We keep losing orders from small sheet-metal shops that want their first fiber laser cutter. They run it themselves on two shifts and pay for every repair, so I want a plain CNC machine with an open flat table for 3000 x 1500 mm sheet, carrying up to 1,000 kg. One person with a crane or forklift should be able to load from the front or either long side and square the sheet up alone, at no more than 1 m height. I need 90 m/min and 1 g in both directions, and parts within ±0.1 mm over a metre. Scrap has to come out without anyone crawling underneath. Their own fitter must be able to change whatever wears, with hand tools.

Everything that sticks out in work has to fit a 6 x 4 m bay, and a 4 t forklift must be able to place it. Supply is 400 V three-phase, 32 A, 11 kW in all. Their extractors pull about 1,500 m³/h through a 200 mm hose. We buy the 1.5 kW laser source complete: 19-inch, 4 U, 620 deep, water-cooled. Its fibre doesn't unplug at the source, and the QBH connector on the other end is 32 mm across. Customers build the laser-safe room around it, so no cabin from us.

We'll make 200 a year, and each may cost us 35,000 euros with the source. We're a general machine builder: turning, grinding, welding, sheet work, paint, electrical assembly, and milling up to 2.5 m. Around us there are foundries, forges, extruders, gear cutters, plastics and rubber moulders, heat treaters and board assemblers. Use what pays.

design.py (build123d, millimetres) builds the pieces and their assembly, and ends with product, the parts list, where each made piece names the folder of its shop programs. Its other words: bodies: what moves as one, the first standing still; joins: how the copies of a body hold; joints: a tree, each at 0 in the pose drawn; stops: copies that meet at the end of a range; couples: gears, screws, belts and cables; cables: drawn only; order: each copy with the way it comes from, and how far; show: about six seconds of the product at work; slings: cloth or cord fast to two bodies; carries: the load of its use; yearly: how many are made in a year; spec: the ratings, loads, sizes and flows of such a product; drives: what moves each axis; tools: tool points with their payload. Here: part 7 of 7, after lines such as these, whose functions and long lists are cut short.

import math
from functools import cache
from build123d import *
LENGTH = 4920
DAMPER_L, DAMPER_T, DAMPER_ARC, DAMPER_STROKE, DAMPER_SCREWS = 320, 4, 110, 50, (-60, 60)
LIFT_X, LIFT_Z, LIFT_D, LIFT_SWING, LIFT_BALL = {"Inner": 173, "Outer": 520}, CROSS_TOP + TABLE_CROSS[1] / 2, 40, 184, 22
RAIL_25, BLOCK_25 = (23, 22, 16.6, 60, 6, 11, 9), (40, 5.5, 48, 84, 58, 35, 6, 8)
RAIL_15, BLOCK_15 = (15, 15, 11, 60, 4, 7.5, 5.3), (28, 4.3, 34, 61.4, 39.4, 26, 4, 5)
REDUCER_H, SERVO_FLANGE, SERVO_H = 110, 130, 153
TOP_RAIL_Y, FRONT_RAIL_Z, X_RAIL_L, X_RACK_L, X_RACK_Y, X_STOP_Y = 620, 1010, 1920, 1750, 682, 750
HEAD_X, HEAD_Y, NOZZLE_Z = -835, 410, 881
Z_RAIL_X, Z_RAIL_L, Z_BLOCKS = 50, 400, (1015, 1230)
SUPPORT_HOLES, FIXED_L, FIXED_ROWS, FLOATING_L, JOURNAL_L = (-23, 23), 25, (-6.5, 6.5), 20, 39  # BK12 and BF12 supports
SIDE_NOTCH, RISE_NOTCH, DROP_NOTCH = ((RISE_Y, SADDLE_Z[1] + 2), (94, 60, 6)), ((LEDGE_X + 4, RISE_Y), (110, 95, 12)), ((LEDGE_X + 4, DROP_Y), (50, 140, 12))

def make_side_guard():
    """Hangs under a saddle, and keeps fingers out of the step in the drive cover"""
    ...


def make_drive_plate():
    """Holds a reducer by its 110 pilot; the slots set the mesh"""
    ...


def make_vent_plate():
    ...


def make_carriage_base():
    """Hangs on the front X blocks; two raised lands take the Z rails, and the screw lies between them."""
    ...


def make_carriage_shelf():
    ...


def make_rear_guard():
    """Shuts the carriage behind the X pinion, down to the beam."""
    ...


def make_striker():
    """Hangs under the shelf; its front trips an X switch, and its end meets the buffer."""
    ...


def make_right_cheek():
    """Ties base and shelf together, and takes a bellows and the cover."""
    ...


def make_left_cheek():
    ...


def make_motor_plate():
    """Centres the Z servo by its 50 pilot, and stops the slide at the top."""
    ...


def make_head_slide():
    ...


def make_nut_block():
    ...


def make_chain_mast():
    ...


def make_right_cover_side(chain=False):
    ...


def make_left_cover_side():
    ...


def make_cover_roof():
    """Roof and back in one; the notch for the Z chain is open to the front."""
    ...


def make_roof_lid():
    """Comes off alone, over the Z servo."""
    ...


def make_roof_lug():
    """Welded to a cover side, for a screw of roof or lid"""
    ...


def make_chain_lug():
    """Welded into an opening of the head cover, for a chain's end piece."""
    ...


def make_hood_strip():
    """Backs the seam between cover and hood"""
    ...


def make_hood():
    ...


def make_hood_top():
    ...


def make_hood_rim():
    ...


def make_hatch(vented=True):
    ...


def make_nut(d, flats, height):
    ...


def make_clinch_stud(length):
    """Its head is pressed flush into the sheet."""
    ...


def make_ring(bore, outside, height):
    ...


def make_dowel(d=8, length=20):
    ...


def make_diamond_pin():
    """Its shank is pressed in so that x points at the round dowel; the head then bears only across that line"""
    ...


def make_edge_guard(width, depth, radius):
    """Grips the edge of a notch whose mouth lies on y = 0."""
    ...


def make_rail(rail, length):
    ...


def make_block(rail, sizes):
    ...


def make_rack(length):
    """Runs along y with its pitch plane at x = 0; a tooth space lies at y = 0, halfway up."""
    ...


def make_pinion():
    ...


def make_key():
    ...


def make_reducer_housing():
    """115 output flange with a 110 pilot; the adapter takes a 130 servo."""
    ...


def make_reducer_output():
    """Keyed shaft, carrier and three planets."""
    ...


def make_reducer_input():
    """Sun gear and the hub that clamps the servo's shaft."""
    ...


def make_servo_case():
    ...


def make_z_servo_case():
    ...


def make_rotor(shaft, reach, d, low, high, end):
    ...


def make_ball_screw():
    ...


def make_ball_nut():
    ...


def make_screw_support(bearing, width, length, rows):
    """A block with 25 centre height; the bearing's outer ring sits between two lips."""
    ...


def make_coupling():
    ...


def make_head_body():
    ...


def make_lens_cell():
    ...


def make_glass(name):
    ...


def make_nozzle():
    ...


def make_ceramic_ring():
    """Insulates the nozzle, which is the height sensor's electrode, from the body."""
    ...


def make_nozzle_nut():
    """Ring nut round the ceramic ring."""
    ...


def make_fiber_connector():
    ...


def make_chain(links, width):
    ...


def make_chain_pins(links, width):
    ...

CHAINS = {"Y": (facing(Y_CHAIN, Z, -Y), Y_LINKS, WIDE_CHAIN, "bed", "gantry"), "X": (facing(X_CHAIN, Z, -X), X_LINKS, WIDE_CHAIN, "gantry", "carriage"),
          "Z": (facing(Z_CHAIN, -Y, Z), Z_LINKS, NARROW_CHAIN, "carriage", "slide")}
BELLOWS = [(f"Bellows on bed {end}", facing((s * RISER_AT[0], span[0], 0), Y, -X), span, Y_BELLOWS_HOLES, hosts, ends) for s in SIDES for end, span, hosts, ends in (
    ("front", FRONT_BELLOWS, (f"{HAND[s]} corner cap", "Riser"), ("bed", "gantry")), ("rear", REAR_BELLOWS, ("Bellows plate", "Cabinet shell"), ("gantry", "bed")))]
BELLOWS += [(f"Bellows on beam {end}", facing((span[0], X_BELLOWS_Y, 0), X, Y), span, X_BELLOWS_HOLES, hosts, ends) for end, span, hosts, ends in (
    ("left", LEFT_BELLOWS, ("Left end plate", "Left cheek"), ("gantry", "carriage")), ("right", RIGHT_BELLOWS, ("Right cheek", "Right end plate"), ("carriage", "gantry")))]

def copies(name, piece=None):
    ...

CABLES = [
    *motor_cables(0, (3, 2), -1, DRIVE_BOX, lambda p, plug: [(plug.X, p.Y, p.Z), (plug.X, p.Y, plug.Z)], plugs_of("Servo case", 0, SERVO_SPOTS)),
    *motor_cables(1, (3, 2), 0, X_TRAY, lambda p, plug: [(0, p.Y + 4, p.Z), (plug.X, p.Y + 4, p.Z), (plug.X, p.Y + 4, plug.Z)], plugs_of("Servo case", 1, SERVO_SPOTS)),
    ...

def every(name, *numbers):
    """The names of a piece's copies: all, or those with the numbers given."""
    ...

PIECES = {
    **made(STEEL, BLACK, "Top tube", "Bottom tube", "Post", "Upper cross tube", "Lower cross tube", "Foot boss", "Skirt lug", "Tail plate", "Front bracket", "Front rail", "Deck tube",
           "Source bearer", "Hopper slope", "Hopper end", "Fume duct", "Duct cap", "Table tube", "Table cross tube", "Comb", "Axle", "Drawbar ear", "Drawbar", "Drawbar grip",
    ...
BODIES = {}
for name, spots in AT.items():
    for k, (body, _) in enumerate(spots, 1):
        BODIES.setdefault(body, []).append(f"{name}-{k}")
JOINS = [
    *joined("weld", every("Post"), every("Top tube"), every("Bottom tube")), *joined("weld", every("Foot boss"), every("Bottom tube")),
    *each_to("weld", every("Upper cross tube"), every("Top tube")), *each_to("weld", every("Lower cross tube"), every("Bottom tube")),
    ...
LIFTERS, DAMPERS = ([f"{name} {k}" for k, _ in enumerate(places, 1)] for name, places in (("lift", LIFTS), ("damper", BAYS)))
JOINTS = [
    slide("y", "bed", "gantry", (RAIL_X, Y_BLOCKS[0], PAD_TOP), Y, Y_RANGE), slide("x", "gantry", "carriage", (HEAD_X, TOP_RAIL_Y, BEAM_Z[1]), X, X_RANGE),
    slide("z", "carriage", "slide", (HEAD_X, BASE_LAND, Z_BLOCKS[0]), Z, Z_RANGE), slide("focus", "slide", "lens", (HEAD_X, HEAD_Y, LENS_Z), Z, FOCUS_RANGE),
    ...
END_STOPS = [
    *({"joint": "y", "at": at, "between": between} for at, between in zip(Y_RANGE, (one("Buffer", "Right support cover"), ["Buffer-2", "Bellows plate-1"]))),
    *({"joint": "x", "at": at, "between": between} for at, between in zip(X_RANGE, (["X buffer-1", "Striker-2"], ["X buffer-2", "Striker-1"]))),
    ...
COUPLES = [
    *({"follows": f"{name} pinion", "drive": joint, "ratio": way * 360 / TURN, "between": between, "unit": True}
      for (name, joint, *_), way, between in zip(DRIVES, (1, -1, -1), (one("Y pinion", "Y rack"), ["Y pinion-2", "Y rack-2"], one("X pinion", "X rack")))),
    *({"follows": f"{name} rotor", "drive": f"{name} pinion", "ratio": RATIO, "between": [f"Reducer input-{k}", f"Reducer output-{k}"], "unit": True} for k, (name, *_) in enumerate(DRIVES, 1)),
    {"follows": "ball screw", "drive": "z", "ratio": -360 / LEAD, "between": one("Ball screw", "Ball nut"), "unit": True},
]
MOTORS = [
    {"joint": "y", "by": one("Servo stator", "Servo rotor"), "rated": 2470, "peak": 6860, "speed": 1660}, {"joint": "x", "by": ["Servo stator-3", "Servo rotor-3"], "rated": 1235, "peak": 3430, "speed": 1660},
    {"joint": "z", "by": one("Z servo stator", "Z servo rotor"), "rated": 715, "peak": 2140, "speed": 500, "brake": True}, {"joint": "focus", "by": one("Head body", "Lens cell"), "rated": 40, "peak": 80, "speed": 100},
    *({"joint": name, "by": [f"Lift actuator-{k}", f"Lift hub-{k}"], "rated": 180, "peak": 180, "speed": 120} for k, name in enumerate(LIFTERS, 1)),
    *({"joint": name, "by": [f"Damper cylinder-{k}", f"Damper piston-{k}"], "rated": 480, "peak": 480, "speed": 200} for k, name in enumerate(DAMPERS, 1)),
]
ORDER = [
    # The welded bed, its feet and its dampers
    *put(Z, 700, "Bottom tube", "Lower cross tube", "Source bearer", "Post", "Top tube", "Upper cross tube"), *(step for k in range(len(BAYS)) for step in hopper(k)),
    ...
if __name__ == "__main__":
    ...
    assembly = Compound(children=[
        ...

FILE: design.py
        *copies("Side guard", make_side_guard()),  # Side guard
        *copies("Vent plate", make_vent_plate()),  # Vent plate
        *copies("Saddle dowel", make_dowel()),  # Saddle dowel
        *copies("Beam dowel", make_dowel()),  # Beam dowel
        *copies("Shelf dowel", make_dowel()),  # Shelf dowel
        *copies("Motor dowel", make_dowel()),  # Motor dowel
        *copies("Head dowel", make_dowel()),  # Head dowel
        *copies("Diamond pin", make_diamond_pin()),  # Diamond pin
        *copies("Side grommet", make_edge_guard(*SIDE_NOTCH[1])),  # Side grommet
        *copies("Rise grommet", make_edge_guard(*RISE_NOTCH[1])),  # Rise grommet
        *copies("Drop grommet", make_edge_guard(*DROP_NOTCH[1])),  # Drop grommet
        *copies("X rail", make_rail(RAIL_25, X_RAIL_L)),  # X rail
        *copies("X block", make_block(RAIL_25, BLOCK_25)),  # X block
        *copies("X rack", make_rack(X_RACK_L)),  # X rack
        *copies("Drive plate", make_drive_plate()),  # Drive plate
        *copies("Reducer housing", make_reducer_housing()),  # Reducer housing
        *copies("Servo case", make_servo_case()),  # Servo case
        *copies("Servo stator", make_ring(64, 0.82 * SERVO_FLANGE, 72)),  # Servo stator
        *copies("Servo rotor", make_rotor(22, 40, 62, 18.2, 94.6, 130)),  # Servo rotor
        *copies("Reducer input", make_reducer_input()),  # Reducer input
        *copies("Reducer output", make_reducer_output()),  # Reducer output
        *copies("Y pinion", make_pinion()),  # Y pinion
        *copies("Pinion key", make_key()),  # Pinion key
        *copies("Pinion washer", make_ring(10.5, 40, 3)),  # Pinion washer
        *copies("Mesh washer", make_ring(8.4, 16, 1.6)),  # Mesh washer
        *copies("X pinion", make_pinion()),  # X pinion
        *copies("Carriage base", make_carriage_base()),  # Carriage base
        *copies("Carriage shelf", make_carriage_shelf()),  # Carriage shelf
        *copies("Rear guard", make_rear_guard()),  # Rear guard
        *copies("Right cheek", make_right_cheek()),  # Right cheek
        *copies("Left cheek", make_left_cheek()),  # Left cheek
        *copies("Motor plate", make_motor_plate()),  # Motor plate
        *copies("Right cover side", make_right_cover_side()),  # Right cover side
        *copies("Left cover side", make_left_cover_side()),  # Left cover side
        *copies("Cover roof", make_cover_roof()),  # Cover roof
        *copies("Roof lid", make_roof_lid()),  # Roof lid
        *copies("Roof lug", make_roof_lug()),  # Roof lug
        *copies("Hood rim", make_hood_rim()),  # Hood rim
        *copies("Cover stud", make_clinch_stud(15)),  # Cover stud
        *copies("Cover nut", make_nut(4, 7, 5)),  # Cover nut
        *copies("Hood", make_hood()),  # Hood
        *copies("Hood top", make_hood_top()),  # Hood top
        *copies("Head slide", make_head_slide()),  # Head slide
        *copies("Nut block", make_nut_block()),  # Nut block
        *copies("Chain mast", make_chain_mast()),  # Chain mast
        *copies("Z rail", make_rail(RAIL_15, Z_RAIL_L)),  # Z rail
        *copies("Z block", make_block(RAIL_15, BLOCK_15)),  # Z block
        *copies("Hood strip", make_hood_strip()),  # Hood strip
        *copies("Striker", make_striker()),  # Striker
        *copies("Hatch", make_hatch()),  # Hatch
        *copies("Z servo case", make_z_servo_case()),  # Z servo case
        *copies("Z servo stator", make_ring(28, 49.2, 76)),  # Z servo stator
        *copies("Z brake", make_ring(14.4, 44, 16)),  # Z brake
        *copies("Z servo rotor", make_rotor(14, 30, 27, 13.2, 92.8, 130)),  # Z servo rotor
        *copies("Coupling", make_coupling()),  # Coupling
        *copies("Ball screw", make_ball_screw()),  # Ball screw
        *copies("Ball nut", make_ball_nut()),  # Ball nut
        *copies("Lock nut", make_nut(12, 19, 12)),  # Lock nut
        *copies("Fixed support", make_screw_support(28, 16, FIXED_L, FIXED_ROWS)),  # Fixed support
        *copies("Fixed outer ring", make_ring(20.1, 28, 16)),  # Fixed outer ring
        *copies("Fixed inner ring", make_ring(12, 20, FIXED_L + 1)),  # Fixed inner ring
        *copies("Floating support", make_screw_support(26, 8, FLOATING_L, [0])),  # Floating support
        *copies("Floating outer ring", make_ring(18.1, 26, 8)),  # Floating outer ring
        *copies("Floating inner ring", make_ring(10, 18, 8)),  # Floating inner ring
        *copies("Head body", make_head_body()),  # Head body
        *copies("Lens cell", make_lens_cell()),  # Lens cell
        *copies("Upper window", make_glass("Upper window")),  # Upper window
        *copies("Collimator", make_glass("Collimator")),  # Collimator
        *copies("Lower window", make_glass("Lower window")),  # Lower window
        *copies("Nozzle", make_nozzle()),  # Nozzle
        *copies("Ceramic ring", make_ceramic_ring()),  # Ceramic ring
        *copies("Nozzle nut", make_nozzle_nut()),  # Nozzle nut
        *copies("Fiber connector", make_fiber_connector()),  # Fiber connector
        *copies("Energy chain for axis Y", make_chain(*CHAINS["Y"][1:3])),  # Energy chain for axis Y
        *copies("Energy chain for axis Y pins", make_chain_pins(*CHAINS["Y"][1:3])),  # Energy chain for axis Y pins
        *copies("Energy chain for axis X", make_chain(*CHAINS["X"][1:3])),  # Energy chain for axis X
        *copies("Energy chain for axis X pins", make_chain_pins(*CHAINS["X"][1:3])),  # Energy chain for axis X pins
        *copies("Energy chain for axis Z", make_chain(*CHAINS["Z"][1:3])),  # Energy chain for axis Z
        *copies("Energy chain for axis Z pins", make_chain_pins(*CHAINS["Z"][1:3])),  # Energy chain for axis Z pins
        *copies("Chain lug", make_chain_lug()),  # Chain lug
        *copies("Clinch stud", make_clinch_stud(10)),  # Clinch stud
        *copies("Bellows nut", make_nut(4, 7, 5)),  # Bellows nut
        *copies("Y rail screw"),  # Y rail screw
        *copies("Y rack screw"),  # Y rack screw
        *copies("Table bolt"),  # Table bolt
        *copies("Rear deck screw"),  # Rear deck screw
        *copies("Deck ball screw"),  # Deck ball screw
        *copies("Side ball screw"),  # Side ball screw
        *copies("Cylinder screw"),  # Cylinder screw
        *copies("Stop screw"),  # Stop screw
        *copies("Bracket screw"),  # Bracket screw
        *copies("Trim screw"),  # Trim screw
        *copies("Hem screw"),  # Hem screw
        *copies("Sill screw"),  # Sill screw
        *copies("Corner screw"),  # Corner screw
        *copies("Cabinet bolt"),  # Cabinet bolt
        *copies("Door screw"),  # Door screw
        *copies("Plinth screw"),  # Plinth screw
        *copies("Front screw"),  # Front screw
        *copies("Y tray screw"),  # Y tray screw
        *copies("Source screw"),  # Source screw
        *copies("Panel screw"),  # Panel screw
        *copies("Earth stud"),  # Earth stud
        *copies("Unit screw"),  # Unit screw
        *copies("Board screw"),  # Board screw
        *copies("Fan screw"),  # Fan screw
        *copies("Switch screw"),  # Switch screw
        *copies("Arm bolt"),  # Arm bolt
        *copies("Screen screw"),  # Screen screw
        *copies("Axle screw"),  # Axle screw
        *copies("Drawbar bolt"),  # Drawbar bolt
        *copies("Side guard screw"),  # Side guard screw
        *copies("Saddle screw"),  # Saddle screw
        *copies("Riser screw"),  # Riser screw
        *copies("Spark plate screw"),  # Spark plate screw
        *copies("Support screw"),  # Support screw
        *copies("End plate screw"),  # End plate screw
        *copies("Bellows plate screw"),  # Bellows plate screw
        *copies("Drive cover screw"),  # Drive cover screw
        *copies("Vent screw"),  # Vent screw
        *copies("Chain arm screw"),  # Chain arm screw
        *copies("Beam bolt"),  # Beam bolt
        *copies("X tray screw"),  # X tray screw
        *copies("X rail screw"),  # X rail screw
        *copies("X rack screw"),  # X rack screw
        *copies("Pinion screw"),  # Pinion screw
        *copies("Hub screw"),  # Hub screw
        *copies("Reducer screw"),  # Reducer screw
        *copies("Servo screw"),  # Servo screw
        *copies("Mesh screw"),  # Mesh screw
        *copies("Striker screw"),  # Striker screw
        *copies("Z rail screw"),  # Z rail screw
        *copies("Cheek screw"),  # Cheek screw
        *copies("Hatch screw"),  # Hatch screw
        *copies("Hood screw"),  # Hood screw
        *copies("Top block screw"),  # Top block screw
        *copies("Front block screw"),  # Front block screw
        *copies("Rear guard screw"),  # Rear guard screw
        *copies("Shelf screw"),  # Shelf screw
        *copies("Bearing block screw"),  # Bearing block screw
        *copies("Motor plate screw"),  # Motor plate screw
        *copies("Z servo screw"),  # Z servo screw
        *copies("Z block screw"),  # Z block screw
        *copies("Nut block screw"),  # Nut block screw
        *copies("Ball nut screw"),  # Ball nut screw
        *copies("Head screw"),  # Head screw
        *copies("Mast screw"),  # Mast screw
        *copies("Coupling screw"),  # Coupling screw
        *copies("Chain screw"),  # Chain screw
        *copies("Bellows screw"),  # Bellows screw
        *copies("Long bellows screw"),  # Long bellows screw
        *copies("Pad jack screw"),  # Pad jack screw
        *copies("Pad screw"),  # Pad screw
        *copies("Hinge screw"),  # Hinge screw
        *copies("Handle screw"),  # Handle screw
        *copies("Actuator screw"),  # Actuator screw
        *copies("Flange bearing screw"),  # Flange bearing screw
        *copies("Damper screw"),  # Damper screw
        *copies("Duct lid screw"),  # Duct lid screw
        *copies("Wall unit screw"),  # Wall unit screw
        *copies("Filter screw"),  # Filter screw
        *copies("Strip screw"),  # Strip screw
        *copies("Distributor screw"),  # Distributor screw
        *copies("Cover top screw"),  # Cover top screw
        *copies("Roof screw"),  # Roof screw
    ])


product = {
    "name": "Fiber laser cutting machine, open table 3000 x 1500",
    "yearly": 200,
    "pieces": PIECES,
    "bodies": BODIES,
    "joins": JOINS,
    "joints": JOINTS,
    "stops": END_STOPS,
    "couples": COUPLES,
    "drives": MOTORS,
    "tools": [{"on": "Head slide-1", "at": [HEAD_X, HEAD_Y, NOZZLE_Z], "payload_kg": 2}],  # beyond the head: its fibre and hoses
    "slings": [[copy, *ends] for name, ends in {name: ends for name, *_, ends in BELLOWS}.items() for copy in every(name)]
              + [[f"Energy chain for axis {axis}{part}-1", *ends] for axis, (_, _, _, *ends) in CHAINS.items() for part in ("", " pins")],
    "cables": CABLES,  # with the fibre and the hoses, whose bores aren't drawn
    "order": ORDER,
    "show": [{"move": {"z": 80, **dict.fromkeys(LIFTERS, LIFT_SWING)}, "seconds": 1.6}, {"move": dict.fromkeys(LIFTERS, 0), "seconds": 1.6},
             {"move": {"y": 650, "x": 300, DAMPERS[1]: DAMPER_STROKE}, "seconds": 0.7}, {"move": {"z": -9, "focus": -8}, "seconds": 0.4},
             {"move": {"x": 1000}, "seconds": 0.7}, {"move": {"y": 1350}, "seconds": 0.7}, {"move": {"x": 300}, "seconds": 0.7}, {"move": {"y": 650}, "seconds": 0.7},
             {"move": {"z": 80, "focus": 0, DAMPERS[1]: 0}, "seconds": 0.4}],
    "carries": [{"on": every("Slat"), "newtons": 9810}],
    "spec": {"grams": 3000000, "size": [None, LENGTH, None], "volts": 400, "watts": 11000},
}
